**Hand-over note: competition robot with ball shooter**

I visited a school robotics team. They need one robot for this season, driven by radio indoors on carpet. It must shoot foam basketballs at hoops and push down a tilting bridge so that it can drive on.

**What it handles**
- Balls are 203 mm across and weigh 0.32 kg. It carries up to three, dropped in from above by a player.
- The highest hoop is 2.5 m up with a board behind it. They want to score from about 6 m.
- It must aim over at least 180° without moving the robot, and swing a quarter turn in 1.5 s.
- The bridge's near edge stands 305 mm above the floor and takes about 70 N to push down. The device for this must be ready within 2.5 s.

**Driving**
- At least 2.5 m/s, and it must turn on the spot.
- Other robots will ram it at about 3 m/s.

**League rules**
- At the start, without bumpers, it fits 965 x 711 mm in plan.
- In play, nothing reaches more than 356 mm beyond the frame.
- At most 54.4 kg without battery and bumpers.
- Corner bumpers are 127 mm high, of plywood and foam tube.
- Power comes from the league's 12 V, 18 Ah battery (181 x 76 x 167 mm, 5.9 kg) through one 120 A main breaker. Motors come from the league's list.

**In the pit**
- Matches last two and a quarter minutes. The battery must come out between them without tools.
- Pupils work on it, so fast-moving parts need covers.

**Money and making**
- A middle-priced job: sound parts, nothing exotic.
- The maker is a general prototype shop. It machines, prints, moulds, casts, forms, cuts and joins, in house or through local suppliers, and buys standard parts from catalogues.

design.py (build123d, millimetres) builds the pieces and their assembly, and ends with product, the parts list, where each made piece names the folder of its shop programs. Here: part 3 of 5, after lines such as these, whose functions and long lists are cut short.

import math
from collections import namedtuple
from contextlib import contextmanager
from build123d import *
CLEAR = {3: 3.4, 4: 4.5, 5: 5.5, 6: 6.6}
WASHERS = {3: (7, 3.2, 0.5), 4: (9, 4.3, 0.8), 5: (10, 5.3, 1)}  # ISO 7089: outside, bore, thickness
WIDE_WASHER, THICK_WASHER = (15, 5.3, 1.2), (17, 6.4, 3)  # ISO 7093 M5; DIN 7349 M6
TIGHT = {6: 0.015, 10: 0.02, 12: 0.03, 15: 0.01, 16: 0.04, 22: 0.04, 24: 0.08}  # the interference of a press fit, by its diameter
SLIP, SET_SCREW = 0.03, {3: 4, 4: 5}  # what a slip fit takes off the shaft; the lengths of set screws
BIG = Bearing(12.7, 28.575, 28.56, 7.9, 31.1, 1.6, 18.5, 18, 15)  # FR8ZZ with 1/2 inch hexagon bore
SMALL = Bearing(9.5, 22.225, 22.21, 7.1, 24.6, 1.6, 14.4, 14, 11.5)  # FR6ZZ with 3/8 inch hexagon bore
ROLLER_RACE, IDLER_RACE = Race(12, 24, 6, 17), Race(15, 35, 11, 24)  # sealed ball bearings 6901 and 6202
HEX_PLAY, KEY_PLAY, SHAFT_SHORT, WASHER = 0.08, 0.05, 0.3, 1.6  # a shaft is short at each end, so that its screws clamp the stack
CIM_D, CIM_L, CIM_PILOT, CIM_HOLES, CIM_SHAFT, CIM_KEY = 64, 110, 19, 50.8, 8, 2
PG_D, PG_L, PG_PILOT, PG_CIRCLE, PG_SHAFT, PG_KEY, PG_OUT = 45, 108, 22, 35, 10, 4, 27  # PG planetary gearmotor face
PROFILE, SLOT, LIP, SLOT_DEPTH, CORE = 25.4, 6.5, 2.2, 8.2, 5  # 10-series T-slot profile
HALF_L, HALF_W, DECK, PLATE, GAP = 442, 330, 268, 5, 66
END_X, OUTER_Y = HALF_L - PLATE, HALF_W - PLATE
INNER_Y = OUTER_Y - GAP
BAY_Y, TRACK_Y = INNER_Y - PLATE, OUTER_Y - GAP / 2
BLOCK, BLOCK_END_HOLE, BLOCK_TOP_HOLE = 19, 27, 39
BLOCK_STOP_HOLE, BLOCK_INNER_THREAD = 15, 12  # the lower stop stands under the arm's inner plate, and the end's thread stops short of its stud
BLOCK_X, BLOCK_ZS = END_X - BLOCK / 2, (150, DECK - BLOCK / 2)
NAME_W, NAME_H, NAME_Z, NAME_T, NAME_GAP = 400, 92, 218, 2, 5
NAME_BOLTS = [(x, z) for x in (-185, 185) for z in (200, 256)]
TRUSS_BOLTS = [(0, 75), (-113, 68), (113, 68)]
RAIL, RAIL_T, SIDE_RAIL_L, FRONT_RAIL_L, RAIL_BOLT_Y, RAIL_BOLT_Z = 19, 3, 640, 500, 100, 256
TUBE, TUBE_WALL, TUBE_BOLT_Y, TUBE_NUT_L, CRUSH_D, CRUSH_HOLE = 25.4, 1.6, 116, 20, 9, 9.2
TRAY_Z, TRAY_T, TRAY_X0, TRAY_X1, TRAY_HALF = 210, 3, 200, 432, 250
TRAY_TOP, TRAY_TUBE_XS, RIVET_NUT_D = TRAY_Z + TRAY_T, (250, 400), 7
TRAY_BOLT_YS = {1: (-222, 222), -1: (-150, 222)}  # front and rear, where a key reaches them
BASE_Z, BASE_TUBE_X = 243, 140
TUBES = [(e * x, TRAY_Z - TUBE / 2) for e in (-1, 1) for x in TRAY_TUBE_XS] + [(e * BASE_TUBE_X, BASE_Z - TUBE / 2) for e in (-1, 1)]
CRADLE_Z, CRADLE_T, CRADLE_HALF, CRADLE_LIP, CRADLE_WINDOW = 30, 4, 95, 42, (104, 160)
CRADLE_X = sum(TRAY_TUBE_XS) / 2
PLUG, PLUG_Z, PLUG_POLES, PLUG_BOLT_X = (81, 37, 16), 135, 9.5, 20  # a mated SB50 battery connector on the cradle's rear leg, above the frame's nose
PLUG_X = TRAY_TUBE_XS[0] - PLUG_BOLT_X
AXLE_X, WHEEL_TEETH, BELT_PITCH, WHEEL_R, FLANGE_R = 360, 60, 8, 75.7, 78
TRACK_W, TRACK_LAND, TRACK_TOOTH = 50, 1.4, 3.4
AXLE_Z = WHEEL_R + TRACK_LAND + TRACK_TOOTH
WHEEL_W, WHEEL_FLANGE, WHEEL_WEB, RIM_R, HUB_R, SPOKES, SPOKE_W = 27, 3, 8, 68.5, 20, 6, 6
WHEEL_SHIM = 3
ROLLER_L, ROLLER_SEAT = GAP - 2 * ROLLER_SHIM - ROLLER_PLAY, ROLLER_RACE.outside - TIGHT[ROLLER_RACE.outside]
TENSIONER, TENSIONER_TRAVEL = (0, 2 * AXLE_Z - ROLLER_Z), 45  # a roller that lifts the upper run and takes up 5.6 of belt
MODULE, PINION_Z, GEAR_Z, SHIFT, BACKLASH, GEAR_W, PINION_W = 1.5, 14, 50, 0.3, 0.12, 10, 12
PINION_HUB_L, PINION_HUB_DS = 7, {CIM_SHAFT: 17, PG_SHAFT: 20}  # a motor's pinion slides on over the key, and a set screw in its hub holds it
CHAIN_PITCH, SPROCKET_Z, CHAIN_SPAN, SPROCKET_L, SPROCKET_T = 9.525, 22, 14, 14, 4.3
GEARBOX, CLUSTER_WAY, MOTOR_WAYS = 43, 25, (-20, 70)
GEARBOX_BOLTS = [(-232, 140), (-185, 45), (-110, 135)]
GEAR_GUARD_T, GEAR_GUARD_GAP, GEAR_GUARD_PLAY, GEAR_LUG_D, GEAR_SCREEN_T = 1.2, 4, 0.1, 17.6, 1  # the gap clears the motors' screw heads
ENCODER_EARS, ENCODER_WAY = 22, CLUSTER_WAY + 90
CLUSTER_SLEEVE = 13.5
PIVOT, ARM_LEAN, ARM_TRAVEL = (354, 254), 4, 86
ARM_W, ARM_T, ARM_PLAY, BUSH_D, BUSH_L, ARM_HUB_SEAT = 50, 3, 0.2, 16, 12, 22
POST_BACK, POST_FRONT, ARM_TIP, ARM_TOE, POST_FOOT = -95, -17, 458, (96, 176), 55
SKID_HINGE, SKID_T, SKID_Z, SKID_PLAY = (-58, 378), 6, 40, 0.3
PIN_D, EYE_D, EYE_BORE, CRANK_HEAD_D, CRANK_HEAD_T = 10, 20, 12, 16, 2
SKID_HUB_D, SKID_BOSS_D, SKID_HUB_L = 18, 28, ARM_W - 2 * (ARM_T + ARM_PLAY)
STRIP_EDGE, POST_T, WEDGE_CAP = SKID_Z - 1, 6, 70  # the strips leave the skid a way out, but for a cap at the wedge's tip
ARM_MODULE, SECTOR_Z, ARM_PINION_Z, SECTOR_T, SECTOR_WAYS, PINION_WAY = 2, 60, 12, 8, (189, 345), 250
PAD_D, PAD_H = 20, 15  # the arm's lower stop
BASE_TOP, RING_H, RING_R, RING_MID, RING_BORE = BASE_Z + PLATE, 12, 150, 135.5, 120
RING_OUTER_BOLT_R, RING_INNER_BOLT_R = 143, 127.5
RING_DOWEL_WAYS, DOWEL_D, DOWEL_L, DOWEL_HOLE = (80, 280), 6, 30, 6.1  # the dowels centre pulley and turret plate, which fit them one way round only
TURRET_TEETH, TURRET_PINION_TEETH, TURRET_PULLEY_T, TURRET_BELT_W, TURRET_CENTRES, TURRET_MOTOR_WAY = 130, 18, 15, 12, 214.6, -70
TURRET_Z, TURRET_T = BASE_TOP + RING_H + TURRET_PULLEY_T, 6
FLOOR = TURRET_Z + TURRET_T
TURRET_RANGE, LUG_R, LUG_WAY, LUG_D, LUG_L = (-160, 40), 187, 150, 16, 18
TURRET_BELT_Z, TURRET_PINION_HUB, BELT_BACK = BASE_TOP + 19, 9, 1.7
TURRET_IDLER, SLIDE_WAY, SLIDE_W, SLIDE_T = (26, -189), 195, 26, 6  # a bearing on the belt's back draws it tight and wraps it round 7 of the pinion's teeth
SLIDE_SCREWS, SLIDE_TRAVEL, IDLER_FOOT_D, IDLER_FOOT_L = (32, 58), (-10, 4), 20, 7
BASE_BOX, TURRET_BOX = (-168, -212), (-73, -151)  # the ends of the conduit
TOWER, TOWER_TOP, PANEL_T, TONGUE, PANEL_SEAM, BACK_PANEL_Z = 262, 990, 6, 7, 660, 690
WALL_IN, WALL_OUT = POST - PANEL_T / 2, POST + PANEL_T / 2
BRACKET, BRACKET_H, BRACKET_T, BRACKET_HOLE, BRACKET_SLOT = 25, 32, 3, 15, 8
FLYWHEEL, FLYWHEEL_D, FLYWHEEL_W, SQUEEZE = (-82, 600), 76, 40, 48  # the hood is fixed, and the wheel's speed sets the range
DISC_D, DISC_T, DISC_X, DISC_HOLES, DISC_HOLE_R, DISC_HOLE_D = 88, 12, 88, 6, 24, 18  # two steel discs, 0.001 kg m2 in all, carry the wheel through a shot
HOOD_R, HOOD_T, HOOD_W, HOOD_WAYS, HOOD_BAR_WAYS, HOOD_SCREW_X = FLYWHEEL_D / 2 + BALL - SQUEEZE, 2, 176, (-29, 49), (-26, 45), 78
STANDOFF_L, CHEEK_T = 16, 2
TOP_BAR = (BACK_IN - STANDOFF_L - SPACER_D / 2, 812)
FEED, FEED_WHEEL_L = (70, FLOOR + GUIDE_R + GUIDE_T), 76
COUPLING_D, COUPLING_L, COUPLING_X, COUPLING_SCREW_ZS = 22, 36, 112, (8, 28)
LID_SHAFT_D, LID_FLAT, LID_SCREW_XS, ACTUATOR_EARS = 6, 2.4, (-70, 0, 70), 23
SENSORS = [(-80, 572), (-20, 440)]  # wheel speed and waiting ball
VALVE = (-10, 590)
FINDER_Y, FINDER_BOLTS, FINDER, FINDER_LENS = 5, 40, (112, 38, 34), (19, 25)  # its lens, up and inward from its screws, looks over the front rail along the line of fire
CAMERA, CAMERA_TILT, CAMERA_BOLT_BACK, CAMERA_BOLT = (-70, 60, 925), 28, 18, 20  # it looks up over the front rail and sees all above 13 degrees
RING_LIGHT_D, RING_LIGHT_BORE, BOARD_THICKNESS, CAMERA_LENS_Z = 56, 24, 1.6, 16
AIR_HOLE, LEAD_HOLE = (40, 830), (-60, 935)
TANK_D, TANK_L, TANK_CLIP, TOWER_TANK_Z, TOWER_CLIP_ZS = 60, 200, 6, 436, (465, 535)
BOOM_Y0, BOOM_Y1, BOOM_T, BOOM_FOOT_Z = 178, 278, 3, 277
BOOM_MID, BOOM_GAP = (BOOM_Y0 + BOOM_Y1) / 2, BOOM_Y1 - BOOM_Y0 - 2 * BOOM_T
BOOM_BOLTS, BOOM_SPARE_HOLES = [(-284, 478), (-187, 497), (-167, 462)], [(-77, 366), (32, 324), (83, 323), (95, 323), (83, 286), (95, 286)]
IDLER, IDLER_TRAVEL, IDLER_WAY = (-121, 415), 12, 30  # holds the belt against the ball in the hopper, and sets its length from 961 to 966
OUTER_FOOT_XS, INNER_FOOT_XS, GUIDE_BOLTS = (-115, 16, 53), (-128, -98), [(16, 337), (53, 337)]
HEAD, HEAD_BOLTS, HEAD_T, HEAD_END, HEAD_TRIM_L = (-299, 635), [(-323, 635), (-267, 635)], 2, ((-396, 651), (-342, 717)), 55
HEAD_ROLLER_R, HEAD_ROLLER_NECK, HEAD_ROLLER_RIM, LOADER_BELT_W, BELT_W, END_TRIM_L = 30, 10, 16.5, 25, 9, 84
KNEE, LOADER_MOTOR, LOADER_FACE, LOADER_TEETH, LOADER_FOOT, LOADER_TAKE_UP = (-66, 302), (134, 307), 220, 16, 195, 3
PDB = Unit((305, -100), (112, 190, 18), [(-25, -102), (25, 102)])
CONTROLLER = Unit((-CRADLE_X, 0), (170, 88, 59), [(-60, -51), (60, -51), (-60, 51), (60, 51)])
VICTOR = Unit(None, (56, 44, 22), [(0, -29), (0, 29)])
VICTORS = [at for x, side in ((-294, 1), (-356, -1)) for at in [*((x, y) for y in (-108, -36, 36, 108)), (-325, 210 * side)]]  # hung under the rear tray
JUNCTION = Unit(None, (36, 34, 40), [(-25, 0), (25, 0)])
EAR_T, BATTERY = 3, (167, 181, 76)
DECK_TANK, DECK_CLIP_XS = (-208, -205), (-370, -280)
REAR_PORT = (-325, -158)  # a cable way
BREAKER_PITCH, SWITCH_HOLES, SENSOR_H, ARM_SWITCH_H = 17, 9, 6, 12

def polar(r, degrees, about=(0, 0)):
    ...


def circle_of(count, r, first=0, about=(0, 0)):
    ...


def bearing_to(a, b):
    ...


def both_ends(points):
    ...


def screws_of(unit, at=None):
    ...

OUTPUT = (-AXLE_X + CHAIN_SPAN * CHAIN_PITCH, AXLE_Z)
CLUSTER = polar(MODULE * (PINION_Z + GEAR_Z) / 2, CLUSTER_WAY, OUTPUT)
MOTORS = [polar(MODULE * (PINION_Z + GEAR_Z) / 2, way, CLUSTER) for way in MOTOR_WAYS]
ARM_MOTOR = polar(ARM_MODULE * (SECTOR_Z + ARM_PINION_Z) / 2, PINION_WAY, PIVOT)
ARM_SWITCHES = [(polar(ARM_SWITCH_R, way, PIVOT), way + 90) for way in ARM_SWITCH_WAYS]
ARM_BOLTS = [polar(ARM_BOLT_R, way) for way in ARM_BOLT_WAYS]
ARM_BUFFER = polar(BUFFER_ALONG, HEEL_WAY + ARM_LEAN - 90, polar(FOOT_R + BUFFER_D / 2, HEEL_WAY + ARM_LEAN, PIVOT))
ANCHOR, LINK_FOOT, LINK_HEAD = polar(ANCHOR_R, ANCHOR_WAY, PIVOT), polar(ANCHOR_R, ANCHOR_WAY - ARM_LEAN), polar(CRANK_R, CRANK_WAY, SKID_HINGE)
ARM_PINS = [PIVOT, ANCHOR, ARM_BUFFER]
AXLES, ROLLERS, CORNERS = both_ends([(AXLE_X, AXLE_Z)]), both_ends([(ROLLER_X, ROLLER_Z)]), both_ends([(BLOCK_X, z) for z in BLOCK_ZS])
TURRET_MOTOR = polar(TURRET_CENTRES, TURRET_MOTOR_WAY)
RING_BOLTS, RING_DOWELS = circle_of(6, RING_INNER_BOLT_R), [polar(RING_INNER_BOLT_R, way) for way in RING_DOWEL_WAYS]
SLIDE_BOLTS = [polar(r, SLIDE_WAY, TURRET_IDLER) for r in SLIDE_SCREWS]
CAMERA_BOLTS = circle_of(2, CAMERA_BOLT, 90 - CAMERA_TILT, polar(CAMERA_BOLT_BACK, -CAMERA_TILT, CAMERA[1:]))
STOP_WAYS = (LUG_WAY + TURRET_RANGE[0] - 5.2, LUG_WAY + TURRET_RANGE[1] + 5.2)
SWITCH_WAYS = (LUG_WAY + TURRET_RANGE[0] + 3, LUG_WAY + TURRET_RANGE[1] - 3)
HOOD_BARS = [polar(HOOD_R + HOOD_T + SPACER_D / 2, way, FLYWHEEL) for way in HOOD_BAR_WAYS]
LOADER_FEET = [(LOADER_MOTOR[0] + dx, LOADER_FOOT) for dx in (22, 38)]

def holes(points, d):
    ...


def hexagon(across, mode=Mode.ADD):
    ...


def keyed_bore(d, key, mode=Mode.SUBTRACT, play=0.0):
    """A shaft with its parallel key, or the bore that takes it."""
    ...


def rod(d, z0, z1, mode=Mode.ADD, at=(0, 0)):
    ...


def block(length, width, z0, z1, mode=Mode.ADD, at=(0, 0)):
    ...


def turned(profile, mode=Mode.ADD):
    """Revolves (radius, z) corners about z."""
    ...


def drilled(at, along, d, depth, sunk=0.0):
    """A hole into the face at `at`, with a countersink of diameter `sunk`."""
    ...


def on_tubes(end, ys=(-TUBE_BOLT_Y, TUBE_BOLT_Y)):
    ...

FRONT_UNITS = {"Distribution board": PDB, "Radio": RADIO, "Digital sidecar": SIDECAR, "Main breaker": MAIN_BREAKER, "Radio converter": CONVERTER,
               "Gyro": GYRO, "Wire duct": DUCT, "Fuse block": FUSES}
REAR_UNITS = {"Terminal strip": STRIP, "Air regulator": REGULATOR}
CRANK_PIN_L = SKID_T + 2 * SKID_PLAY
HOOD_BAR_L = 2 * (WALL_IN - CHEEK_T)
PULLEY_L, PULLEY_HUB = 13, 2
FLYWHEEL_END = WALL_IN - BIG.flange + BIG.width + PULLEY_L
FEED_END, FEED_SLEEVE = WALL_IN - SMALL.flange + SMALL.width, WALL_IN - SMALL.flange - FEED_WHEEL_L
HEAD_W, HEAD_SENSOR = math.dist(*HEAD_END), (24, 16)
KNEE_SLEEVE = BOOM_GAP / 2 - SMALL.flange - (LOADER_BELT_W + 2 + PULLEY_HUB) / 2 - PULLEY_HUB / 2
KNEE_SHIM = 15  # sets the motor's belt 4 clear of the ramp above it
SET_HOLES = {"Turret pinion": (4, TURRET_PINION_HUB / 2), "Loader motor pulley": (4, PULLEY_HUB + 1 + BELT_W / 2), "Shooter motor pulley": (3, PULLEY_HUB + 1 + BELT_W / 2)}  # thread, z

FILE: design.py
def make_turntable_outer():
    with BuildPart() as ring:
        rod(2 * RING_R, 0, RING_H - 1)
        rod(2 * RING_MID + 0.1, 0, RING_H, Mode.SUBTRACT)
        for at in circle_of(4, RING_OUTER_BOLT_R, 45):
            drilled((*at, 0), (0, 0, 1), 5, RING_H)
    return ring.part


def make_turntable_inner():
    with BuildPart() as ring:
        rod(2 * RING_MID, 1, RING_H)
        rod(2 * RING_BORE, 0, RING_H, Mode.SUBTRACT)
        for at in RING_BOLTS:
            drilled((*at, 0), (0, 0, 1), 5, RING_H)
        for at in RING_DOWELS:
            drilled((*at, RING_H), (0, 0, -1), DOWEL_D - TIGHT[DOWEL_D], DOWEL_L - TURRET_PULLEY_T - TURRET_T)
    return ring.part


def make_hex_wheel(profile, bearing):
    with BuildPart() as wheel:
        turned(profile)
        with BuildSketch():
            hexagon(bearing.hex + HEX_PLAY)
        extrude(amount=max(z for _, z in profile), mode=Mode.SUBTRACT)
    return wheel.part


def make_flywheel():
    r = FLYWHEEL_D / 2
    return make_hex_wheel([(0, 0), (r - 1, 0), (r, 1), (r, FLYWHEEL_W - 2), (r - 2, FLYWHEEL_W), (0, FLYWHEEL_W)], BIG)


def make_feed_wheel():
    return make_hex_wheel([(0, 0), (11, 0), (11, 22), (22, 22), (35, 58), (35, 60), (11, 60), (11, FEED_WHEEL_L), (0, FEED_WHEEL_L)], SMALL)


def make_coupling():
    with BuildPart() as coupling:
        rod(COUPLING_D, 0, COUPLING_L)
        with BuildSketch():
            keyed_bore(PG_SHAFT, PG_KEY, Mode.ADD, KEY_PLAY)
        extrude(amount=COUPLING_L / 2, mode=Mode.SUBTRACT)
        with BuildSketch(Plane.XY.offset(COUPLING_L / 2)):
            hexagon(SMALL.hex)
        extrude(amount=COUPLING_L / 2, mode=Mode.SUBTRACT)
        for z in COUPLING_SCREW_ZS:
            drilled((0, COUPLING_D / 2, z), (0, -1, 0), 4, COUPLING_D / 2)
    return coupling.part


def make_actuator():
    with BuildPart() as case:
        with BuildSketch():
            RectangleRounded(2 * ACTUATOR_EARS + 14, 24, 4)
            holes(circle_of(2, ACTUATOR_EARS), CLEAR[5])
        extrude(amount=4)
        rod(29, 0, 26)
        rod(12.1, 0, 22, Mode.SUBTRACT)
    return case.part


def make_actuator_rotor():
    with BuildPart() as rotor:
        with BuildSketch(Plane.XY.offset(0.5)):
            Circle(6)
            Circle((LID_SHAFT_D - TIGHT[LID_SHAFT_D]) / 2, mode=Mode.SUBTRACT)
            with Locations((LID_FLAT + 0.5, 0)):
                Rectangle(1, 4)
        extrude(amount=21.5)
    return rotor.part


def make_encoder():
    with BuildPart() as housing:
        with BuildSketch():
            SlotCenterToCenter(2 * ENCODER_EARS, 11)
            holes(circle_of(2, ENCODER_EARS), CLEAR[4])
        extrude(amount=EAR_T)
        rod(34, 0, 16)
        rod(30, 0, 11.5, Mode.SUBTRACT)
    return housing.part


def make_sensor(length=28, width=14, height=SENSOR_H):
    with BuildPart() as body:
        with BuildSketch():
            RectangleRounded(length, width, 2)
            holes(circle_of(2, SWITCH_HOLES), CLEAR[3])
        extrude(amount=height)
    return body.part


def make_rubber_stop():
    with BuildPart() as stop:
        rod(PAD_D, 0, PAD_H)
        rod(5, -8, 0)
    return stop.part


def make_unit(unit, fan=0, slots=0, knob=0):
    """A cased module with a fixing ear at each screw; fan and knob stand on it, slots divide it into bays."""
    length, width, height = unit.size
    with BuildPart() as case:
        with BuildSketch():
            for x, y in unit.screws:
                sideways = abs(x) > length / 2
                with Locations((x - math.copysign(2, x) * sideways, y - math.copysign(2, y) * (not sideways))):
                    RectangleRounded(12 + 4 * sideways, 16 - 4 * sideways, 2)
            holes(unit.screws, CLEAR[4])
        extrude(amount=EAR_T)
        with BuildSketch():
            RectangleRounded(length, width, min(length, width) / 10)
        extrude(amount=height)
        if fan:
            block(fan, fan, height, height + 20)
            turned([(9, height + 8), (fan / 2 - 1.5, height + 8), (fan / 2 - 1.5, height + 20), (9, height + 20)], Mode.SUBTRACT)
        if knob:
            rod(knob, height, height + 4)
        if slots:
            with Locations((0, 0, height)), GridLocations(length / slots, width / slots, *((slots - 1, 1) if length > width else (1, slots - 1))):
                Box(*((3, width) if length > width else (length, 4)), height / 2, mode=Mode.SUBTRACT)
    return case.part


BREAKER, TERMINAL_X, TERMINAL_H = (20, 7, 28), 46, 18
BREAKERS = [(x, (k - 2) * 2 * BREAKER_PITCH) for x in (-22, 22) for k in range(5)]


def make_distribution_board():
    with BuildPart() as board:
        add(make_unit(PDB))
        block(14, PDB.size[1] - 20, PDB.size[2], PDB.size[2] + 14)
        with Locations(*[(*at, PDB.size[2]) for at in BREAKERS]):
            Box(*BREAKER[:2], 16, mode=Mode.SUBTRACT)
    return board.part


def make_terminal_block():
    """A row of terminals along each side, and the main terminals across the end."""
    with BuildPart() as rows:
        for x in (-TERMINAL_X, TERMINAL_X):
            block(20, 10 * BREAKER_PITCH, 0, TERMINAL_H, at=(x, 0))
        with Locations((0, 0, TERMINAL_H)), GridLocations(1, BREAKER_PITCH / 2, 1, 19):
            Box(PDB.size[0], 1.5, 8, mode=Mode.SUBTRACT)
        block(2 * TERMINAL_X + 20, 10, 0, TERMINAL_H, at=(0, 5 * BREAKER_PITCH + 5))
    return rows.part


def make_branch_breaker():
    with BuildPart() as breaker:
        block(*BREAKER[:2], 0, BREAKER[2])
    return breaker.part


def make_battery():
    with BuildPart() as battery:
        with BuildSketch():
            RectangleRounded(*BATTERY[:2], 4)
        extrude(amount=BATTERY[2])
        with Locations(*[(-BATTERY[0] / 2, y, 55) for y in (-70, 70)]):
            Box(20, 12, 12)
    return battery.part


def make_battery_plug():
    with BuildPart() as plug:
        with BuildSketch():
            RectangleRounded(*PLUG[:2], 2)
            holes([(PLUG_BOLT_X, y) for y in (-PLUG_POLES, PLUG_POLES)], 3.7)
        extrude(amount=PLUG[2])
    return plug.part


def make_battery_strap():
    low, high = (TRAY_TUBE_XS[1] - TRAY_TUBE_XS[0] + TUBE) / 2, BATTERY[0] / 2
    with BuildPart() as strap:
        with BuildSketch():
            girth = Polygon((-low, 0), (low, 0), (low, CRADLE_T), (high, CRADLE_T + BATTERY[2]), (-high, CRADLE_T + BATTERY[2]), (-low, CRADLE_T), align=None)
            offset(amount=1.5)
            add(girth, mode=Mode.SUBTRACT)
        extrude(amount=12.5, both=True)
    return strap.part


def make_air_tank():
    r = TANK_D / 2
    with BuildPart() as tank:
        rod(TANK_D, 0, TANK_L - 6)
        fillet(tank.edges().filter_by(GeomType.CIRCLE), r / 3)
        for z in (22, TANK_L - 28):  # the seams of its end caps
            turned([(r - 0.8, z), (r, z - 1), (r, z + 1)], Mode.SUBTRACT)
        rod(20, TANK_L - 8, TANK_L)
        drilled((0, 0, TANK_L), (0, 0, -1), 13, 9)
    return tank.part


def make_air_fitting(elbow=False):
    with BuildPart() as fitting:
        with BuildSketch():
            hexagon(14)
        extrude(amount=9)
        rod(13, -8, 0)
        rod(12, 9, 21)
        if elbow:
            extrude(Plane((0, 0, 15), z_dir=(1, 0, 0)) * Face(Wire.make_circle(5.5)), 16)
    return fitting.part


def make_tank_clip():
    """Its foot stands on z = 0; the tank lies along x. The band's closing screw is left out"""
    r, middle = TANK_D / 2, TANK_CLIP + TANK_D / 2
    with BuildPart() as clip:
        with BuildSketch(Plane.YZ):
            with Locations((0, middle)):
                Circle(r + 2.5)
            Rectangle(26, middle, align=(Align.CENTER, Align.MIN))
            holes([(0, middle)], TANK_D)
        extrude(amount=9, both=True)
        rod(CLEAR[5], 0, middle, Mode.SUBTRACT)
        rod(10.5, 3, 2 * TANK_D, Mode.SUBTRACT)
    return clip.part


def make_lamp_body():
    with BuildPart() as body:
        rod(34, 0, 20)
        rod(22, -24, 0)
    return body.part


def make_lamp_lens():
    with BuildPart() as lens:
        rod(38, 0, 30)
        fillet(lens.edges().sort_by(Axis.Z)[-1], 17)
    return lens.part


def make_camera():
    """Its back lies on z = 0; x is upright."""
    with BuildPart() as camera:
        with BuildSketch():
            RectangleRounded(95, 59, 10)
        extrude(amount=34)
        rod(20, 34, 44, at=(CAMERA_LENS_Z, 0))
        for x in (-20, 20):
            drilled((x, 0, 0), (0, 0, 1), 4, 8)
    return camera.part


def make_range_finder():
    """Its lens looks along -x; -y is up."""
    (length, height, depth), (up, inward) = FINDER, FINDER_LENS
    with BuildPart() as finder:
        with BuildSketch():
            with Locations((0, (PROFILE - height) / 2)):
                RectangleRounded(length, height, 2)
            holes(circle_of(2, FINDER_BOLTS), CLEAR[5])
        extrude(amount=depth)
        drilled((-length / 2, -up, inward), (1, 0, 0), 8, 2)
    return finder.part


def make_edge_trim(length):
    """The sheet's edge lies on y = 0, its middle on x = 0."""
    with BuildPart() as trim:
        with BuildSketch():
            with Locations((0, -1.5)):
                RectangleRounded(HEAD_T + 3, 7, 1.2)
            Rectangle(HEAD_T, 6, align=(Align.CENTER, Align.MAX), mode=Mode.SUBTRACT)
        extrude(amount=length)
    return trim.part


# ================================================================ assembly, step by step
UP, DOWN = (0, 0, 1), (0, 0, -1)
PLACES, BODY_OF, JOINS, STEPS, NAMED = {}, {}, [], [[]], {}
SIDES = {-1: "right", 1: "left"}


def X(way):
    return way, 0, 0


def Y(way):
    return 0, way, 0


def on_x(x, at, way, turn=0):
    return Plane((x, *at), (0, *polar(1, turn)), X(way)).location


def on_y(y, at, way, turn=0):
    c, s = polar(1, turn)
    return Plane((at[0], y, at[1]), (c, 0, s), Y(way)).location


def on_z(z, at, way=1, turn=0):
    return Plane((*at, z), (*polar(1, turn), 0), (0, 0, way)).location


def plate_y(y0, y1, at=(0, 0), turn=0):
    """A flat piece drawn in x and z, between two values of y."""
    return on_y(max(y0, y1), at, -1, turn)

def listed(piece, places, body):
    names = []
    for place in places if isinstance(places, list) else [places]:
        PLACES.setdefault(piece, []).append(place)
        names.append(f"{piece}-{len(PLACES[piece])}")
        BODY_OF[names[-1]] = body
    return names


def step(names, way, travel, **how):
    STEPS[-1].append({"put": names, **({"from": [round(v, 5) for v in way], "travel": travel} if way else {}), **how})
    return names


def put(piece, places, way=None, travel=0, body="chassis", **how):
    """The next step: copies of a piece come to their places from `way`."""
    return step(listed(piece, places, body), way, travel, **how)


def put_unit(fixed, moving, place, way, travel, body, moving_body, turn=0):
    """The fixed and the moving part of a bought unit go in together."""
    return step(listed(fixed, place, body) + listed(moving, place * Rot(0, 0, turn), moving_body), way, travel)


def drive_in(piece, places, travel, body="chassis"):
    """Screws, nuts and washers come along their own axes."""
    places = places if isinstance(places, list) else [places]
    return put(piece, places, tuple(Plane(places[0]).z_dir), travel, body)


def screws(d, length, places, body="chassis", head="Button"):
    """A screw without a lock nut goes in with thread locker; where it touches polycarbonate it has a nylon patch."""
    return drive_in(f"{head} screw M{d}x{length}", places, length + 4, body)


def nuts(d, places, body="chassis", travel=14):
    return drive_in(f"Lock nut M{d}", places, travel, body)


def washers(d, places, body="chassis"):
    """Gives the seats for the screws' heads."""
    drive_in(f"Washer M{d}", places, 6, body)
    return [place * Pos(0, 0, WASHERS[d][2]) for place in places]


def wide_washers(places, body="chassis"):
    drive_in("Wide washer M5", places, 6, body)
    return proud(places, WIDE_WASHER[2])


def thick_washers(places, body):
    """They bridge a T-slot, so that the screw's head doesn't bear on its lips."""
    drive_in("Thick washer M6", places, 6, body)
    return proud(places, THICK_WASHER[2])


def set_screw(hub, d, z, shaft, body):
    """Its tip bears on the shaft, from the +y side of the hub's place."""
    drive_in(f"Set screw M{d}x{SET_SCREW[d]}", hub * on_y((shaft - SLIP) / 2 + SET_SCREW[d], (0, z), 1), 14, body)


def bolts(d, length, places, grip, body="chassis", head="Button"):
    screws(d, length, places, body, head)
    nuts(d, [place * Location((0, 0, -grip), (180, 0, 0)) for place in places], body)


def join(names, others, how):
    JOINS.extend([a, b, how] for a, b in zip(names, others * len(names) if len(others) == 1 else others))


def grommets(piece, places, plate, body="chassis"):
    join(drive_in(piece, places, 9, body), plate, "press")  # they snap in by barbs that aren't drawn


@contextmanager
def group(name, way=None, travel=0, **how):
    """What is built on the bench first."""
    STEPS.append([])
    yield
    own = STEPS.pop()
    STEPS[-1].append({"group": name, "steps": own})
    step(["@" + name], way, travel, **how)


def bearing(kind, place, plate, body, shaft_body, turn=0):
    size = "Large" if kind is BIG else "Small"
    rings = put_unit(f"{size} outer ring", f"{size} inner ring", place, tuple(-Plane(place).z_dir), 12, body, shaft_body, turn)
    join(rings[:1], plate, "press")


def shaft_end(kind, place, body, bolt=False):
    """The washer and screw that clamp a stack on its shaft; the screw goes in with thread locker."""
    drive_in("Wide washer M6" if kind is BIG else "Washer M6", place, 6, body)
    head = place * Pos(0, 0, WASHER)
    return drive_in("Hexagon bolt M6x12", head, 16, body) if bolt else screws(6, 12, head, body)


def gearmotor(name, place, wall, body, shaft_body, turn=0, travel=PG_OUT + 6):
    out = tuple(-Plane(place).z_dir)
    NAMED[name] = put_unit(name, name + " shaft", place, out, travel, body, shaft_body, turn)
    screws(4, 12 if wall > 3 else 10, [place * Pos(*at, wall) for at in circle_of(4, PG_CIRCLE / 2, 45)], body)


def sensor(piece, place, body="chassis", length=10, height=SENSOR_H):
    drive_in(piece, place, 8, body)
    screws(3, length, [place * Pos(*at, height) for at in circle_of(2, SWITCH_HOLES)], body)


def fix_unit(unit, z, under, length):
    bolts(4, length, [on_z(z + EAR_T, at) for at in screws_of(unit)], EAR_T + under)


def unit_on(piece, unit, z, under, length):
    put(piece, on_z(z, unit.at), UP, 20)
    fix_unit(unit, z, under, length)


def junction(z, at, body):
    put("Conduit box", on_z(z, at), UP, 20, body)
    screws(4, 8, washers(4, [on_z(z + EAR_T, p) for p in screws_of(JUNCTION, at)], body), body)


def in_mesh(turn, teeth, other_teeth, way):
    """The turn at which a gear meshes with one that has a tooth at `turn` and sees it toward `way`."""
    return way + 180 + 180 / other_teeth + (way - turn) * teeth / other_teeth


def gearbox_side(s):
    """An inner truss plate with its gearbox, rear axle, chain and spacers."""
    side, inward, outward = SIDES[s], Y(-s), Y(s)
    output, cluster, rear = f"{side} output", f"{side} cluster", f"{side} rear wheel"
    cluster_turn = in_mesh(0, GEAR_Z, PINION_Z, CLUSTER_WAY)
    plate = put("Inner truss plate", plate_y(s * BAY_Y, s * INNER_Y))
    bearing(BIG, on_y(s * INNER_Y, (-AXLE_X, AXLE_Z), -s), plate, "chassis", rear)
    bearing(BIG, on_y(s * INNER_Y, (AXLE_X, AXLE_Z), -s), plate, "chassis", f"{side} front wheel")
    bearing(BIG, on_y(s * BAY_Y, OUTPUT, s), plate, "chassis", output)
    bearing(SMALL, on_y(s * BAY_Y, CLUSTER, s), plate, "chassis", cluster, s * -cluster_turn)
    put("Gearbox spacer", [on_y(s * BAY_Y, at, -s) for at in GEARBOX_BOLTS], inward, 10)
    screws(5, 14, wide_washers([on_y(s * INNER_Y, at, s) for at in GEARBOX_BOLTS]))
    put("Gear screen", plate_y(s * (BAY_Y - GEAR_SCREEN_T), s * BAY_Y), inward, 50)
    spacers, axles = TRUSS_BOLTS + NAME_BOLTS[::2] + [ARM_BUFFER] * (s < 0), ROLLERS + [TENSIONER]
    put("Corner block", [on_y(s * INNER_Y, at, s) for at in CORNERS], outward, 10)
    put("Plate spacer", [on_y(s * INNER_Y, at, s) for at in spacers], outward, 10)
    put("Roller axle", [on_y(s * INNER_Y, at, s) for at in axles], outward, 10)
    if s < 0:
        put("Pivot pin", on_y(s * INNER_Y, PIVOT, s), outward, 10)
        put("Anchor pin", on_y(s * INNER_Y, ANCHOR, s), outward, 10)
    screws(5, 16, [on_y(s * BAY_Y, at, -s) for at in CORNERS + spacers + [PIVOT, ANCHOR] * (s < 0)])
    screws(5, 14, wide_washers([on_y(s * BAY_Y, at, -s) for at in axles]))
    face = BAY_Y - BIG.flange  # of the bearings, inside the gearbox
    put("Output shaft", on_y(s * (face + BIG.width - SHAFT_SHORT), OUTPUT, -s), inward, 15, output)
    shaft_end(BIG, on_y(s * (face + BIG.width), OUTPUT, s), output)
    put("Cluster shaft", on_y(s * (face + SMALL.width - SHAFT_SHORT), CLUSTER, -s, cluster_turn), inward, 15, cluster)
    shaft_end(SMALL, on_y(s * (face + SMALL.width), CLUSTER, s), cluster)
    hub = INNER_Y + BIG.flange - BIG.width  # of the axle's bearing
    put("Rear axle", on_y(s * (hub - SPROCKET_L + SHAFT_SHORT), (-AXLE_X, AXLE_Z), s), outward, 30, rear)
    sprockets = put("Sprocket", on_y(s * hub, (-AXLE_X, AXLE_Z), -s), inward, 20, rear) + put("Sprocket", on_y(s * face, OUTPUT, -s), inward, 55, output)
    shaft_end(BIG, on_y(s * (hub - SPROCKET_L), (-AXLE_X, AXLE_Z), -s), rear)
    NAMED[f"{side} chain"] = sprockets + put("Chain", on_y(s * (hub + face - SPROCKET_L) / 2, (-AXLE_X, AXLE_Z), -1), in_place="wound")
    put("Cluster sleeve", on_y(s * face, CLUSTER, -s), inward, 55, cluster)
    wheel = put("Output gear", on_y(s * (face - SPROCKET_L), OUTPUT, -s), inward, 40, output)
    y = face - CLUSTER_SLEEVE
    pinion = put("Cluster pinion", on_y(s * y, CLUSTER, -s, cluster_turn), inward, 40, cluster)
    gear = put("Cluster gear", on_y(s * (y - PINION_W), CLUSTER, -s, cluster_turn), inward, 30, cluster)
    put("Cluster shim", on_y(s * (y - PINION_W - GEAR_W), CLUSTER, -s), inward, 20, cluster)
    put("Output sleeve", on_y(s * (face - SPROCKET_L - GEAR_W), OUTPUT, -s), inward, 30, output)
    NAMED[f"{side} cluster"] = pinion + wheel
    back = BAY_Y - GEARBOX - PLATE
    put(f"{side.capitalize()} gear guard", on_y(s * (back + PLATE), (0, 0), -1), inward, 50)
    with group(f"{side} motors", inward, 45):
        plate = put("Motor plate", plate_y(s * back, s * (back + PLATE)))
        bearing(BIG, on_y(s * (back + PLATE), OUTPUT, -s), plate, "chassis", output)
        bearing(SMALL, on_y(s * (back + PLATE), CLUSTER, -s), plate, "chassis", cluster, s * cluster_turn)
        for k, (at, way) in enumerate(zip(MOTORS, MOTOR_WAYS), 1):
            rotor, turn = f"{side} rotor {k}", in_mesh(cluster_turn, GEAR_Z, PINION_Z, way)
            motor = put_unit("Drive motor", "Drive rotor", on_y(s * back, at, s, way + 90), inward, 40, "chassis", rotor, s * (way + 90 - turn))
            screws(5, 12, [on_y(s * (back + PLATE), p, s) for p in circle_of(2, CIM_HOLES / 2, way + 90, at)])
            hub = on_y(s * (y - PINION_W - GEAR_W - 1), at, s, turn)
            pinion = put("Motor pinion", hub, outward, 30, rotor)
            set_screw(hub, 4, PINION_W + PINION_HUB_L / 2, CIM_SHAFT, rotor)
            NAMED[rotor] = motor + pinion + gear
    screws(5, 14, wide_washers([on_y(s * back, at, -s) for at in GEARBOX_BOLTS]))
    face = back + PLATE + BIG.flange
    shaft_end(SMALL, on_y(s * (face - SMALL.width), CLUSTER, -s), cluster)
    bolt = shaft_end(BIG, on_y(s * (face - BIG.width), OUTPUT, -s), output, bolt=True)
    join(drive_in("Encoder magnet", on_y(s * (face - BIG.width - WASHER - 4), OUTPUT, -s), 6, output), bolt, "glue")
    drive_in("Encoder", on_y(s * back, OUTPUT, -s, ENCODER_WAY), 14)
    screws(4, 8, [on_y(s * (back - EAR_T), at, -s) for at in circle_of(2, ENCODER_EARS, ENCODER_WAY, OUTPUT)])


def road_roller(place, body):
    roller = put("Road roller", place, body=body)
    for end in (Location((0, 0, ROLLER_RACE.width), (180, 0, 0)), Pos(0, 0, ROLLER_L - ROLLER_RACE.width)):
        rings = put_unit("Roller outer ring", "Roller inner ring", place * end, tuple(Plane(place * end).z_dir), 10, body, "chassis")
        join(rings[:1], roller, "press")
    return roller


def track_side(s):
    """Rollers, wheels, belt and outer plate; the right side also carries the arm."""
    side, outward = SIDES[s], Y(s)
    rollers = dict(zip(("rear", "front", "top"), ROLLERS + [TENSIONER]))
    put("Roller shim", [on_y(s * INNER_Y, at, s) for at in rollers.values()], outward, GAP + 8)
    wheels = {f"{side} rear wheel": (-AXLE_X, AXLE_Z), f"{side} front wheel": (AXLE_X, AXLE_Z)}
    y0, y1, hub = INNER_Y + BIG.flange, OUTER_Y - BIG.flange, INNER_Y + BIG.flange - BIG.width
    put("Front axle", on_y(s * (hub + SHAFT_SHORT), (AXLE_X, AXLE_Z), s), outward, 15, f"{side} front wheel")
    shaft_end(BIG, on_y(s * hub, (AXLE_X, AXLE_Z), -s), f"{side} front wheel")
    for body, at in wheels.items():
        put("Wheel shim", on_y(s * y0, at, s), outward, 75, body)
        NAMED[body] = put("Wheel half", on_y(s * (y0 + WHEEL_SHIM), at, s), outward, 75, body)
        put("Wheel sleeve", on_y(s * (y0 + WHEEL_SHIM + WHEEL_WEB), at, s), outward, 65, body)
    with group(f"{side} track", outward, GAP + 8):  # the belt lies between the rollers' flanges, and they slide on together
        NAMED[f"{side} track"] = put("Track belt", plate_y(s * (TRACK_Y - TRACK_W / 2), s * (TRACK_Y + TRACK_W / 2), (0, AXLE_Z)))
        for end, at in rollers.items():
            body = f"{side} {end} roller"
            with group(body, DOWN if end == "top" else UP, 15):
                NAMED[body] = road_roller(on_y(s * (TRACK_Y - ROLLER_L / 2), at, s), body)
    put("Roller shim", [on_y(s * OUTER_Y, at, -s) for at in rollers.values()], outward, 10)
    for body, at in wheels.items():
        NAMED[body] = NAMED[body] + put("Wheel half", on_y(s * (y1 - WHEEL_SHIM), at, -s), outward, 45, body)
        put("Wheel shim", on_y(s * y1, at, -s), outward, 15, body)
    if s < 0:
        wedge_arm()
    outer = on_y(s * OUTER_Y, (0, 0), s, 90 + 90 * s)
    with group(f"{side} outer plate", outward, 15):
        plate = put("Outer truss plate", outer)
        for body, at in wheels.items():
            bearing(BIG, on_y(s * OUTER_Y, at, s), plate, "chassis", body)
    screws(5, 16, [on_y(s * HALF_W, at, s) for at in CORNERS + ARM_PINS * (s < 0)], head="Sunk")
    screws(5, 16, [on_y(s * HALF_W, at, s) for at in TRUSS_BOLTS])
    screws(5, 14, wide_washers([on_y(s * HALF_W, at, s) for at in rollers.values()]))
    for body, at in wheels.items():
        shaft_end(BIG, on_y(s * (y1 + BIG.width), at, s), body)
    put("Plate spacer", [on_y(s * INNER_Y, at, s) for at in NAME_BOLTS[1::2]], UP, 25)
    drive_in("Board spacer", [on_y(s * HALF_W, at, s) for at in NAME_BOLTS], 10)  # the tensioner's screw moves up behind the board
    put("Name board", outer * Pos(0, 0, PLATE + NAME_GAP), outward, 10)
    screws(5, 25, washers(5, [on_y(s * (HALF_W + NAME_GAP + NAME_T), at, s) for at in NAME_BOLTS]))


def skid_with_link(arm):
    """Built on the bench, and slid in between the arm's plates from behind."""
    skid = put("Skid", arm * Pos(*SKID_HINGE, SKID_Z), body="skid")
    seat = arm * Pos(*SKID_HINGE, ARM_T + ARM_PLAY)
    hub = put("Skid hub", seat, Y(1), SKID_T + 8, "skid")
    join(skid, hub, "weld")
    for end in (Location((0, 0, SKID_T), (180, 0, 0)), Pos(0, 0, SKID_HUB_L - SKID_T)):
        join(drive_in("Eye bush", seat * end, 10, "skid"), hub, "press")
    link = arm * Location((*LINK_FOOT, SKID_Z - SKID_PLAY - SKID_T), (0, 0, bearing_to(LINK_FOOT, LINK_HEAD)))
    with group("skid link", Y(1), 10):
        bar = put("Skid link", link, body="skid link")
        join(drive_in("Eye bush", [link * Pos(x, 0) for x in (0, math.dist(LINK_FOOT, LINK_HEAD))], 10, "skid link"), bar, "press")
    put("Crank pin", arm * Pos(*LINK_HEAD, SKID_Z - CRANK_PIN_L), Y(1), 12, "skid")
    screws(5, 14, arm * Pos(*LINK_HEAD, SKID_Z + SKID_T), "skid", "Sunk")


def wedge_arm():
    inner = -(TRACK_Y - (ARM_W - SECTOR_T) / 2)  # the face toward the sector
    arm, turn = on_y(inner, PIVOT, -1, ARM_LEAN), in_mesh(ARM_LEAN, SECTOR_Z, ARM_PINION_Z, PINION_WAY)
    gearmotor("Arm gearmotor", on_y(-BAY_Y, ARM_MOTOR, -1), PLATE, "chassis", "arm pinion", turn)
    seat = on_y(inner + SECTOR_T + 0.5, ARM_MOTOR, -1, turn)
    pinion = put("Arm pinion", seat, Y(-1), 25, "arm pinion")
    set_screw(seat, 4, PINION_W + PINION_HUB_L / 2, PG_SHAFT, "arm pinion")
    put("Arm buffer", on_y(-INNER_Y, ARM_BUFFER, -1), Y(-1), GAP + 4)
    for at, way in ARM_SWITCHES:
        sensor("Arm switch", on_y(-INNER_Y, at, -1, way), length=16, height=ARM_SWITCH_H)
    with group("wedge arm", Y(-1), GAP + 5):
        plates = put("Arm plate", arm, body="arm")
        put("Arm spacer", [arm * Pos(*at, ARM_T) for at in ARM_BOLTS], Y(-1), 10, "arm")
        plates = plates + put("Arm plate", arm * Pos(0, 0, ARM_W - ARM_T), Y(-1), 10, "arm")
        screws(5, 16, [arm * Pos(*at, ARM_W) for at in ARM_BOLTS], "arm")
        slope = bearing_to((POST_BACK, ARM_TIP), ARM_TOE)
        post = arm * Plane((POST_FRONT - POST_T, POST_FOOT, 0), Y(1), X(1)).location
        wedge = arm * Plane((POST_BACK, ARM_TIP, ARM_W), (*polar(1, slope), 0), (*polar(1, slope + 90), 0)).location
        join(plates[:1], drive_in("Post strip", post, 130, "arm"), "weld")  # TIG, stitched
        join(plates, drive_in("Wedge strip", wedge, 8, "arm"), "weld")
        with group("skid", tuple(-Plane(arm).x_dir), 80):
            skid_with_link(arm)
        join(plates, drive_in(f"Dowel pin {PIN_D}x{ARM_W}", arm * Pos(*SKID_HINGE), ARM_W + 4, "arm"), "press")
        sector = put("Arm sector", arm * Pos(0, 0, -SECTOR_T), Y(1), 12, "arm")
        hub = put("Arm hub", arm * Location((0, 0, ARM_W), (180, 0, 0)), Y(-1), GAP, "arm")
        join(plates + sector, hub, "press")
        NAMED["arm gears"] = pinion + sector
        screws(5, 20, [arm * Location((*at, -SECTOR_T), (180, 0, 0)) for at in ARM_BOLTS], "arm")
        for end in (Pos(0, 0, ARM_W), Location((0, 0, -SECTOR_T), (180, 0, 0))):
            join(drive_in("Arm bush", arm * end, BUSH_L + 4, "arm"), hub, "press")


def frame():
    with group("right side"):
        gearbox_side(-1)
    for k, at in enumerate(TUBES, 1):
        with group(f"cross tube {k}", Y(1), 10):
            tube = put("Cross tube", on_y(0, at, -1))
            for s in SIDES:
                join(drive_in("Tube nut", on_y(s * BAY_Y, at, s), TUBE_NUT_L + 4), tube, "press")
            drive_in("Crush sleeve", [on_z(at[1] - TUBE / 2 + TUBE_WALL, (at[0], s * TUBE_BOLT_Y)) for s in SIDES], TUBE + 4)
            if abs(at[0]) in TRAY_TUBE_XS:
                join(drive_in("Rivet nut", [on_z(TRAY_Z, (at[0], y)) for y in TRAY_BOLT_YS[math.copysign(1, at[0])]], 16), tube, "crimp")
    screws(6, 20, [on_y(-INNER_Y, at, -1) for at in TUBES])
    grommets("Lead grommet", [on_y(-BAY_Y, at, 1) for at, _ in ARM_SWITCHES], ["Inner truss plate-1"])
    with group("left side", Y(1), 200):
        gearbox_side(1)
    screws(6, 20, [on_y(INNER_Y, at, 1) for at in TUBES])
    for s in SIDES:
        track_side(s)
    for e in (-1, 1):
        put("End truss plate", on_x(e * END_X, (0, 0), e, 90 - 90 * e), X(e), 10)
        screws(5, 20, [on_x(e * HALF_L, at, e) for at in both_ends([(INNER_Y + BLOCK_END_HOLE, z) for z in BLOCK_ZS])], head="Sunk")
    drive_in("Rubber stop", on_z(DECK, (BLOCK_X, -INNER_Y - BLOCK_STOP_HOLE)), 12)


def cradles():
    for e in (-1, 1):
        screws(5, 40, [on_z(TRAY_Z, at) for at in on_tubes(e)])
    NAMED["battery cradle"] = put("Cradle", on_z(CRADLE_Z, (CRADLE_X, 0)), DOWN, 15)
    with group("controller", DOWN, 15):
        put("Cradle", on_z(CRADLE_Z, (-CRADLE_X, 0)))
        unit_on("Controller", CONTROLLER, CRADLE_Z + CRADLE_T, CRADLE_T, 12)
    for e in (-1, 1):
        nuts(5, [on_z(TRAY_Z - TUBE - CRADLE_T, at, -1) for at in on_tubes(e)])
    drive_in("Battery plug", on_y(CRADLE_HALF + CRADLE_T, (PLUG_X, PLUG_Z), 1), 10)
    bolts(3, 25, [on_y(CRADLE_HALF, (PLUG_X + PLUG_BOLT_X, PLUG_Z + dz), -1) for dz in (-PLUG_POLES, PLUG_POLES)], CRADLE_T + PLUG[2])


def electronics():
    """Each tray is fitted out on the bench and held by four screws from above."""
    with group("front tray", UP, 80):
        put("Front tray", on_z(TRAY_Z, (0, 0)))
        for piece, unit in FRONT_UNITS.items():
            if unit is not PDB:
                unit_on(piece, unit, TRAY_TOP, TRAY_T, 12)
        top = TRAY_TOP + PDB.size[2]
        board = listed("Distribution board", on_z(TRAY_TOP, PDB.at), "chassis")
        terminals = listed("Terminal block", on_z(top, PDB.at), "chassis")
        step(board + terminals, UP, 20)
        join(terminals, board, "solder")
        fix_unit(PDB, TRAY_TOP, TRAY_T, 12)
        breakers = put("Branch breaker", [on_z(top - 8, (PDB.at[0] + x, PDB.at[1] + y)) for x, y in BREAKERS], UP, 12)
        join(breakers, board, "press")  # their blades plug into the board's sockets
    with group("rear tray", UP, 130):
        grommets("Large grommet", on_z(TRAY_Z, REAR_PORT, -1), put("Rear tray", on_z(TRAY_Z, (0, 0))))
        put("Speed controller", [on_z(TRAY_Z, at, -1) for at in VICTORS], DOWN, 10)
        bolts(4, 12, [on_z(TRAY_TOP, p) for at in VICTORS for p in screws_of(VICTOR, at)], TRAY_T + EAR_T)
        for piece, unit in REAR_UNITS.items():
            unit_on(piece, unit, TRAY_TOP, TRAY_T, 12)
        clips = put("Tank clip", [on_z(TRAY_TOP, (x, DECK_TANK[1])) for x in DECK_CLIP_XS], UP, 10)
        drive_in("Button screw M5x14", [on_z(TRAY_TOP + 3, (x, DECK_TANK[1])) for x in DECK_CLIP_XS], TANK_D + 25)
        nuts(5, [on_z(TRAY_Z, (x, DECK_TANK[1]), -1) for x in DECK_CLIP_XS])
        tank = on_x(DECK_TANK[0], (DECK_TANK[1], TRAY_TOP + TANK_CLIP + TANK_D / 2), -1)
        join(clips, put("Air tank", tank, X(1), TANK_L), "clamp")
        drive_in("Air elbow", tank * Pos(0, 0, TANK_L), 12)
    for e in (-1, 1):
        screws(5, 16, washers(5, [on_z(TRAY_TOP, at) for at in on_tubes(e, TRAY_BOLT_YS[e])]))
    for s in SIDES:
        put("Side rail", Plane((0, s * BAY_Y, DECK), Y(-s), X(s)).location, UP, 25)
        drive_in("Button screw M5x20", [on_y(s * (BAY_Y - RAIL_T), at, -s) for at in NAME_BOLTS[1::2]], 45)
    put("Front rail", Plane((END_X, 0, DECK), X(-1), Y(-1)).location, UP, 25)
    screws(5, 16, [on_x(HALF_L, (s * RAIL_BOLT_Y, RAIL_BOLT_Z), 1) for s in SIDES])
    nuts(5, [on_x(END_X - RAIL_T, (s * RAIL_BOLT_Y, RAIL_BOLT_Z), -1) for s in SIDES], travel=24)
    put("Rear rail", on_z(DECK, (0, 0)), UP, 10)
    screws(5, 16, [on_z(DECK + RAIL_T, (-BLOCK_X, s * (INNER_Y + BLOCK_TOP_HOLE))) for s in SIDES])


def belt_between(piece, frame_at, a, b, body):
    """A belt on the wheels at a and b; frame_at places a point of their plane, with a turn."""
    return put(piece, frame_at(a, bearing_to(a, b)), None, 0, body, in_place="wound")


def turret_drive():
    with group("turret base", UP, 150):
        base = put("Turret base", on_z(BASE_Z, (0, 0)))
        rings = put_unit("Turntable outer ring", "Turntable inner ring", on_z(BASE_TOP, (0, 0)), UP, 10, "chassis", "turret")
        screws(5, 12, [on_z(BASE_Z, at, -1) for at in circle_of(4, RING_OUTER_BOLT_R, 45)])
        join(drive_in(f"Dowel pin {DOWEL_D}x{DOWEL_L}", [on_z(FLOOR - DOWEL_L, at) for at in RING_DOWELS], 14, "turret"), rings[1:], "press")
        gearmotor("Turret gearmotor", on_z(BASE_Z, TURRET_MOTOR), PLATE, "chassis", "turret pinion", 180)
        seat = on_z(BASE_TOP + 3, TURRET_MOTOR, 1, 180)
        pinion = put("Turret pinion", seat, UP, 25, "turret pinion")
        set_screw(seat, *SET_HOLES["Turret pinion"], PG_SHAFT, "turret pinion")
        drive_in("Buffer post", [on_z(BASE_TOP, polar(LUG_R, way)) for way in STOP_WAYS], 12)
        bolts(5, 30, [on_z(BASE_TOP + LUG_L, polar(LUG_R, way)) for way in STOP_WAYS], LUG_L + PLATE, head="Cap")
        for way in SWITCH_WAYS:
            sensor("Limit switch", on_z(BASE_TOP, polar(LUG_R, way), 1, way))
        junction(BASE_TOP, BASE_BOX, "chassis")
        grommets("Large grommet", on_z(BASE_Z, BASE_BOX, -1), base)
    for s in SIDES:
        screws(5, 40, [on_z(BASE_TOP, (x, s * TUBE_BOLT_Y)) for x in (-BASE_TUBE_X, BASE_TUBE_X)])
        put("Lock nut M5", [on_z(BASE_Z - TUBE, (x, s * TUBE_BOLT_Y), -1) for x in (-BASE_TUBE_X, BASE_TUBE_X)], path=[[0, 0, -14], [0, -s * 60, 0]])
    pulley = put("Turret pulley", on_z(BASE_TOP + RING_H, (0, 0)), UP, 30, "turret")
    belt = belt_between("Turret belt", lambda at, turn: on_z(TURRET_BELT_Z, at, 1, turn), (0, 0), TURRET_MOTOR, "chassis")
    with group("turret idler", path=[[*(round(v, 3) for v in polar(-SLIDE_TRAVEL[0], SLIDE_WAY)), 0], [0, 0, 60]]):
        put("Idler slide", on_z(BASE_TOP, TURRET_IDLER, 1, SLIDE_WAY))
        post = put("Idler post", on_z(BASE_TOP + SLIDE_T, TURRET_IDLER), UP, 10)
        screws(6, 20, on_z(BASE_TOP, TURRET_IDLER, -1), head="Sunk")
        idler = put_unit("Idler inner ring", "Idler outer ring", on_z(BASE_TOP + SLIDE_T + IDLER_FOOT_L, TURRET_IDLER), UP, 15, "chassis", "turret idler")
        join(idler[:1], post, "press")
    screws(5, 14, washers(5, [on_z(BASE_TOP + SLIDE_T, at) for at in SLIDE_BOLTS]))
    NAMED["turret belt"], NAMED["turret idler"] = pinion + pulley + belt, idler[1:] + pulley + belt


def slot_nuts(seats, along, travel):
    """Nuts that slide into the slots behind the places `seats`, whose z points out of the profile."""
    return put("Slot nut", [Plane(Plane(seat).origin - Plane(seat).z_dir * LIP, along, Plane(seat).z_dir).location for seat in seats], along, travel, "turret")


def proud(seats, height):
    return [seat * Pos(0, 0, height) for seat in seats]


def head_trim(guard, side, cheek):
    for edge, way in ((0, -1), (HEAD_W, 1)):
        place = guard * Plane((side * (BOOM_GAP - HEAD_T) / 2, edge, 2 * HEAD_T + 0.5), X(way), UP).location
        join(put("Cheek trim", place, tuple(Plane(guard).y_dir * way), 10, "turret"), cheek, "glue")


def loading_boom():
    """It is built outward from its inner plate, so that both endless belts pass over free shaft ends before the outer plate closes it."""
    t, inner, outer = "turret", BOOM_Y0 + BOOM_T, BOOM_Y1 - BOOM_T
    y, lean = inner + SMALL.flange, bearing_to(*HEAD_END)
    guard = Plane((HEAD_END[0][0], BOOM_MID, HEAD_END[0][1]), Y(1), (polar(1, lean - 90)[0], 0, polar(1, lean - 90)[1])).location
    with group("boom", UP, 120):
        plate = put("Inner boom plate", plate_y(BOOM_Y0, inner), body=t)
        bearing(SMALL, on_y(inner, KNEE, -1), plate, t, "loader")
        put("Boom spacer", [on_y(inner, at, 1) for at in BOOM_BOLTS + [IDLER]], Y(1), 10, t)
        screws(5, 16, [on_y(BOOM_Y0, at, -1) for at in BOOM_BOLTS + [IDLER]], t)
        idler = put("Idler roller", on_y(BOOM_MID, IDLER, 1), Y(1), BOOM_GAP, "loader idler")
        put("Knee shaft", on_y(y - SMALL.width + SHAFT_SHORT, KNEE, 1), Y(1), 15, "loader")
        shaft_end(SMALL, on_y(y - SMALL.width, KNEE, -1), "loader")
        put("Knee shim", on_y(y, KNEE, 1), Y(1), 105, "loader")
        narrow = put("Knee pulley", on_y(y + KNEE_SHIM + PULLEY_L, KNEE, -1), Y(1), 105, "loader")
        with group("boom head", Y(1), 20):
            name = put("Head guard", guard, body=t)
            drive_in("Photo sensor", guard * Pos(*HEAD_SENSOR, HEAD_T), 8, t)
            bolts(3, 14, [guard * on_z(0, at, -1) for at in circle_of(2, SWITCH_HOLES, 0, HEAD_SENSOR)], HEAD_T + SENSOR_H, t)
            head_trim(guard, -1, name)
            for edge, way in ((0, -1), (HEAD_W, 1)):
                place = guard * Plane((-END_TRIM_L / 2, edge, HEAD_T / 2), (0, 0, -way), X(1)).location
                join(put("End trim", place, tuple(Plane(guard).y_dir * way), 10, t), name, "glue")
        bolts(5, 12, [on_y(BOOM_Y0, at, -1) for at in HEAD_BOLTS], BOOM_T + HEAD_T, t)
        put("Head axle", on_y(inner + HEAD_T, HEAD, 1), Y(1), 10, t)
        screws(5, 16, on_y(BOOM_Y0, HEAD, -1), t)
        roller = put("Head roller", on_y(BOOM_MID, HEAD, 1), Y(1), BOOM_GAP, "head roller")
    bolts(5, 14, [on_y(BOOM_Y0, (x, FLOOR + BRACKET_HOLE), -1) for x in INNER_FOOT_XS], BOOM_T + BRACKET_T, t)
    seat = on_y(y + KNEE_SHIM + PULLEY_L, LOADER_MOTOR, -1)
    with group("loader motor", UP, 60):
        put("Loader bracket", on_y(LOADER_FACE, (0, 0), -1), body=t)
        gearmotor("Loader gearmotor", on_y(LOADER_FACE, LOADER_MOTOR, -1), 3, t, "loader motor")
        pulley = put("Loader motor pulley", seat, Y(-1), 22, "loader motor")
        set_screw(seat, *SET_HOLES["Loader motor pulley"], PG_SHAFT, "loader motor")
    belt_y = y + KNEE_SHIM + (PULLEY_L - PULLEY_HUB) / 2
    NAMED["loader motor belt"] = pulley + narrow + belt_between("Loader motor belt", lambda at, turn: on_y(belt_y, at, -1, turn), KNEE, LOADER_MOTOR, t)
    screws(5, 10, washers(5, [on_z(FLOOR + 3, at) for at in LOADER_FEET], t), t)
    put("Knee mid sleeve", on_y(y + KNEE_SHIM + PULLEY_L, KNEE, 1), Y(1), 80, "loader")
    wide = put("Loader pulley", on_y(outer - SMALL.flange - KNEE_SLEEVE, KNEE, -1), Y(1), 75, "loader")
    put("Knee sleeve", on_y(outer - SMALL.flange, KNEE, -1), Y(1), 45, "loader")
    NAMED["loader belt"] = roller + wide + belt_between("Loader belt", lambda at, turn: on_y(BOOM_MID, at, -1, turn), HEAD, KNEE, t)
    NAMED["loader idler"] = idler + NAMED["loader belt"][1:]
    with group("outer boom plate", Y(1), 65):
        plate = put("Outer boom plate", plate_y(outer, BOOM_Y1), body=t)
        bearing(SMALL, on_y(outer, KNEE, 1), plate, t, "loader")
        head_trim(guard, 1, put("Head cheek", guard * on_x(BOOM_GAP / 2 - HEAD_T, (0, HEAD_T), 1), Y(-1), 10, t))
        bolts(5, 12, [on_y(BOOM_Y1, at, 1) for at in HEAD_BOLTS], BOOM_T + HEAD_T, t)
    screws(5, 16, [on_y(BOOM_Y1, at, 1) for at in BOOM_BOLTS + [HEAD, IDLER]], t)
    shaft_end(SMALL, on_y(outer - SMALL.flange + SMALL.width, KNEE, 1), "loader")
    screws(5, 14, [on_y(BOOM_Y1, (x, FLOOR + BRACKET_HOLE), 1) for x in OUTER_FOOT_XS], t)
    for x in OUTER_FOOT_XS:  # the nuts come in between the plates, from behind the knee or from above
        put("Lock nut M5", on_y(outer - BRACKET_T, (x, FLOOR + BRACKET_HOLE), -1), body=t, path=[[0, -14, 0], [-120, 0, 0] if x < KNEE[0] else [0, 0, 450]])


def camera_place(ahead=0.0, up=0.0, x=0.0):
    """On the camera's back, or that far before and above its middle: z looks out."""
    view = Plane((x, *CAMERA[1:]), X(1), (0, *polar(1, 180 - CAMERA_TILT)))
    return view.location * Pos(0, up, ahead)

def shooter_cartridge():
    """Plates, panels, hood, flywheel and feed wheels, which slide down the posts' slots as one."""
    t, origin, seat = "turret", (0, 0), WALL_IN - BIG.flange
    plate = put("Shooter plate", on_x(-WALL_OUT, origin, 1), body=t)
    bearing(BIG, on_x(-WALL_IN, FLYWHEEL, -1), plate, t, "flywheel")
    bearing(SMALL, on_x(-WALL_IN, FEED, -1), plate, t, "feeder")
    for at in SENSORS:
        sensor("Photo sensor", on_x(-WALL_IN, at, 1), t)
    put("Feed shaft", on_x(SHAFT_SHORT - FEED_END, FEED, 1), X(1), 15, "feeder")
    shaft_end(SMALL, on_x(-FEED_END, FEED, -1), "feeder")
    put("Feed sleeve", on_x(-seat, FEED, 1), X(1), 215, "feeder")
    for e in (-1, 1):
        put("Feed wheel", on_x(0, FEED, e), X(1), 180, "feeder")
    coupling = on_x(COUPLING_X, FEED, -1)
    put("Coupling", coupling, X(1), 25, "feeder")
    put("Flywheel shaft", on_x(SHAFT_SHORT - FLYWHEEL_END, FLYWHEEL, 1), X(1), 30, "flywheel")
    put("Disc sleeve", on_x(-seat, FLYWHEEL, 1), X(1), 255, "flywheel")
    put("Inertia disc", on_x(-DISC_X, FLYWHEEL, -1), X(1), 240, "flywheel")
    put("Flywheel sleeve", on_x(-DISC_X, FLYWHEEL, 1), X(1), 230, "flywheel")
    for e in (-1, 1):
        put("Flywheel", on_x(0, FLYWHEEL, e), X(1), 180, "flywheel")
    put("Flywheel sleeve", on_x(DISC_X, FLYWHEEL, -1), X(1), 100, "flywheel")
    put("Inertia disc", on_x(DISC_X, FLYWHEEL, 1), X(1), 55, "flywheel")
    put("Disc sleeve", on_x(seat, FLYWHEEL, -1), X(1), 40, "flywheel")
    put("Hood cheek", on_x(-WALL_IN, origin, 1), X(1), 10, t)
    with group("hood", X(1), 10):
        put("Hood", on_x(0, FLYWHEEL, 1), body=t)
        for at, way in zip(HOOD_BARS, HOOD_BAR_WAYS):
            put("Hood bar", on_x(-HOOD_BAR_L / 2, at, 1, way), (0, *polar(1, way)), 10, t)
            screws(4, 12, [Plane((x, *polar(HOOD_R - 0.04, way, FLYWHEEL)), z_dir=(0, *polar(-1, way))).location for x in (-HOOD_SCREW_X, HOOD_SCREW_X)], t)
    put("Hood bar", on_x(-HOOD_BAR_L / 2, TOP_BAR, 1), X(1), 10, t)
    with group("camera panel", UP, 200):
        grommets("Panel grommet", [on_x(-WALL_OUT, at, -1) for at in (AIR_HOLE, LEAD_HOLE)], put("Side panel", on_x(-WALL_OUT, origin, 1), body=t), t)
        with group("camera", X(1), 10):
            view = tuple(Plane(camera_place()).z_dir)
            put("Camera bracket", camera_place(-2), body=t)
            camera = put("Camera", camera_place(x=CAMERA[0]) * Rot(0, 0, 90), view, 10, t)
            screws(4, 8, [camera_place(-2, up, CAMERA[0]) * Rot(180, 0, 0) for up in (-20, 20)], t)
            join(put("Ring light", camera_place(34, CAMERA_LENS_Z, CAMERA[0]), view, 15, t), camera, "glue")
        bolts(4, 16, [on_x(-WALL_OUT, at, -1) for at in CAMERA_BOLTS], PANEL_T + 2, t)
    screws(5, 20, washers(5, [on_x(-WALL_OUT, at, -1) for at in HOOD_BARS + [TOP_BAR]], t), t)
    put("Hood cheek", on_x(WALL_IN - CHEEK_T, origin, 1), X(1), 10, t)
    with group("feeder plate", X(1), 30):
        plate = put("Shooter plate", on_x(WALL_IN, origin, 1), body=t)
        bearing(BIG, on_x(WALL_IN, FLYWHEEL, 1), plate, t, "flywheel")
        gearmotor("Feeder gearmotor", on_x(WALL_OUT, FEED, -1), PANEL_T, t, "feeder")
        sensor("Air valve", on_x(WALL_OUT, VALVE, 1), t, 20, 16)
    screws(4, 5, [coupling * on_y(shaft / 2 + 5, (0, z), 1) for shaft, z in zip((PG_SHAFT - SLIP, SMALL.hex), COUPLING_SCREW_ZS)], "feeder", "Set")
    panel = put("Side panel", on_x(WALL_IN, origin, 1), X(1), 10, t)
    grommets("Panel grommet", [on_x(WALL_OUT, at, 1) for at in (AIR_HOLE, LEAD_HOLE)], panel, t)
    screws(5, 20, washers(5, [on_x(WALL_OUT, at, 1) for at in HOOD_BARS + [TOP_BAR]], t), t)
    for e in (-1, 1):
        NAMED[f"flywheel pulley {e}"] = put("Flywheel pulley", on_x(e * (FLYWHEEL_END - PULLEY_L), FLYWHEEL, e), X(e), 18, "flywheel")
        shaft_end(BIG, on_x(e * FLYWHEEL_END, FLYWHEEL, e), "flywheel")
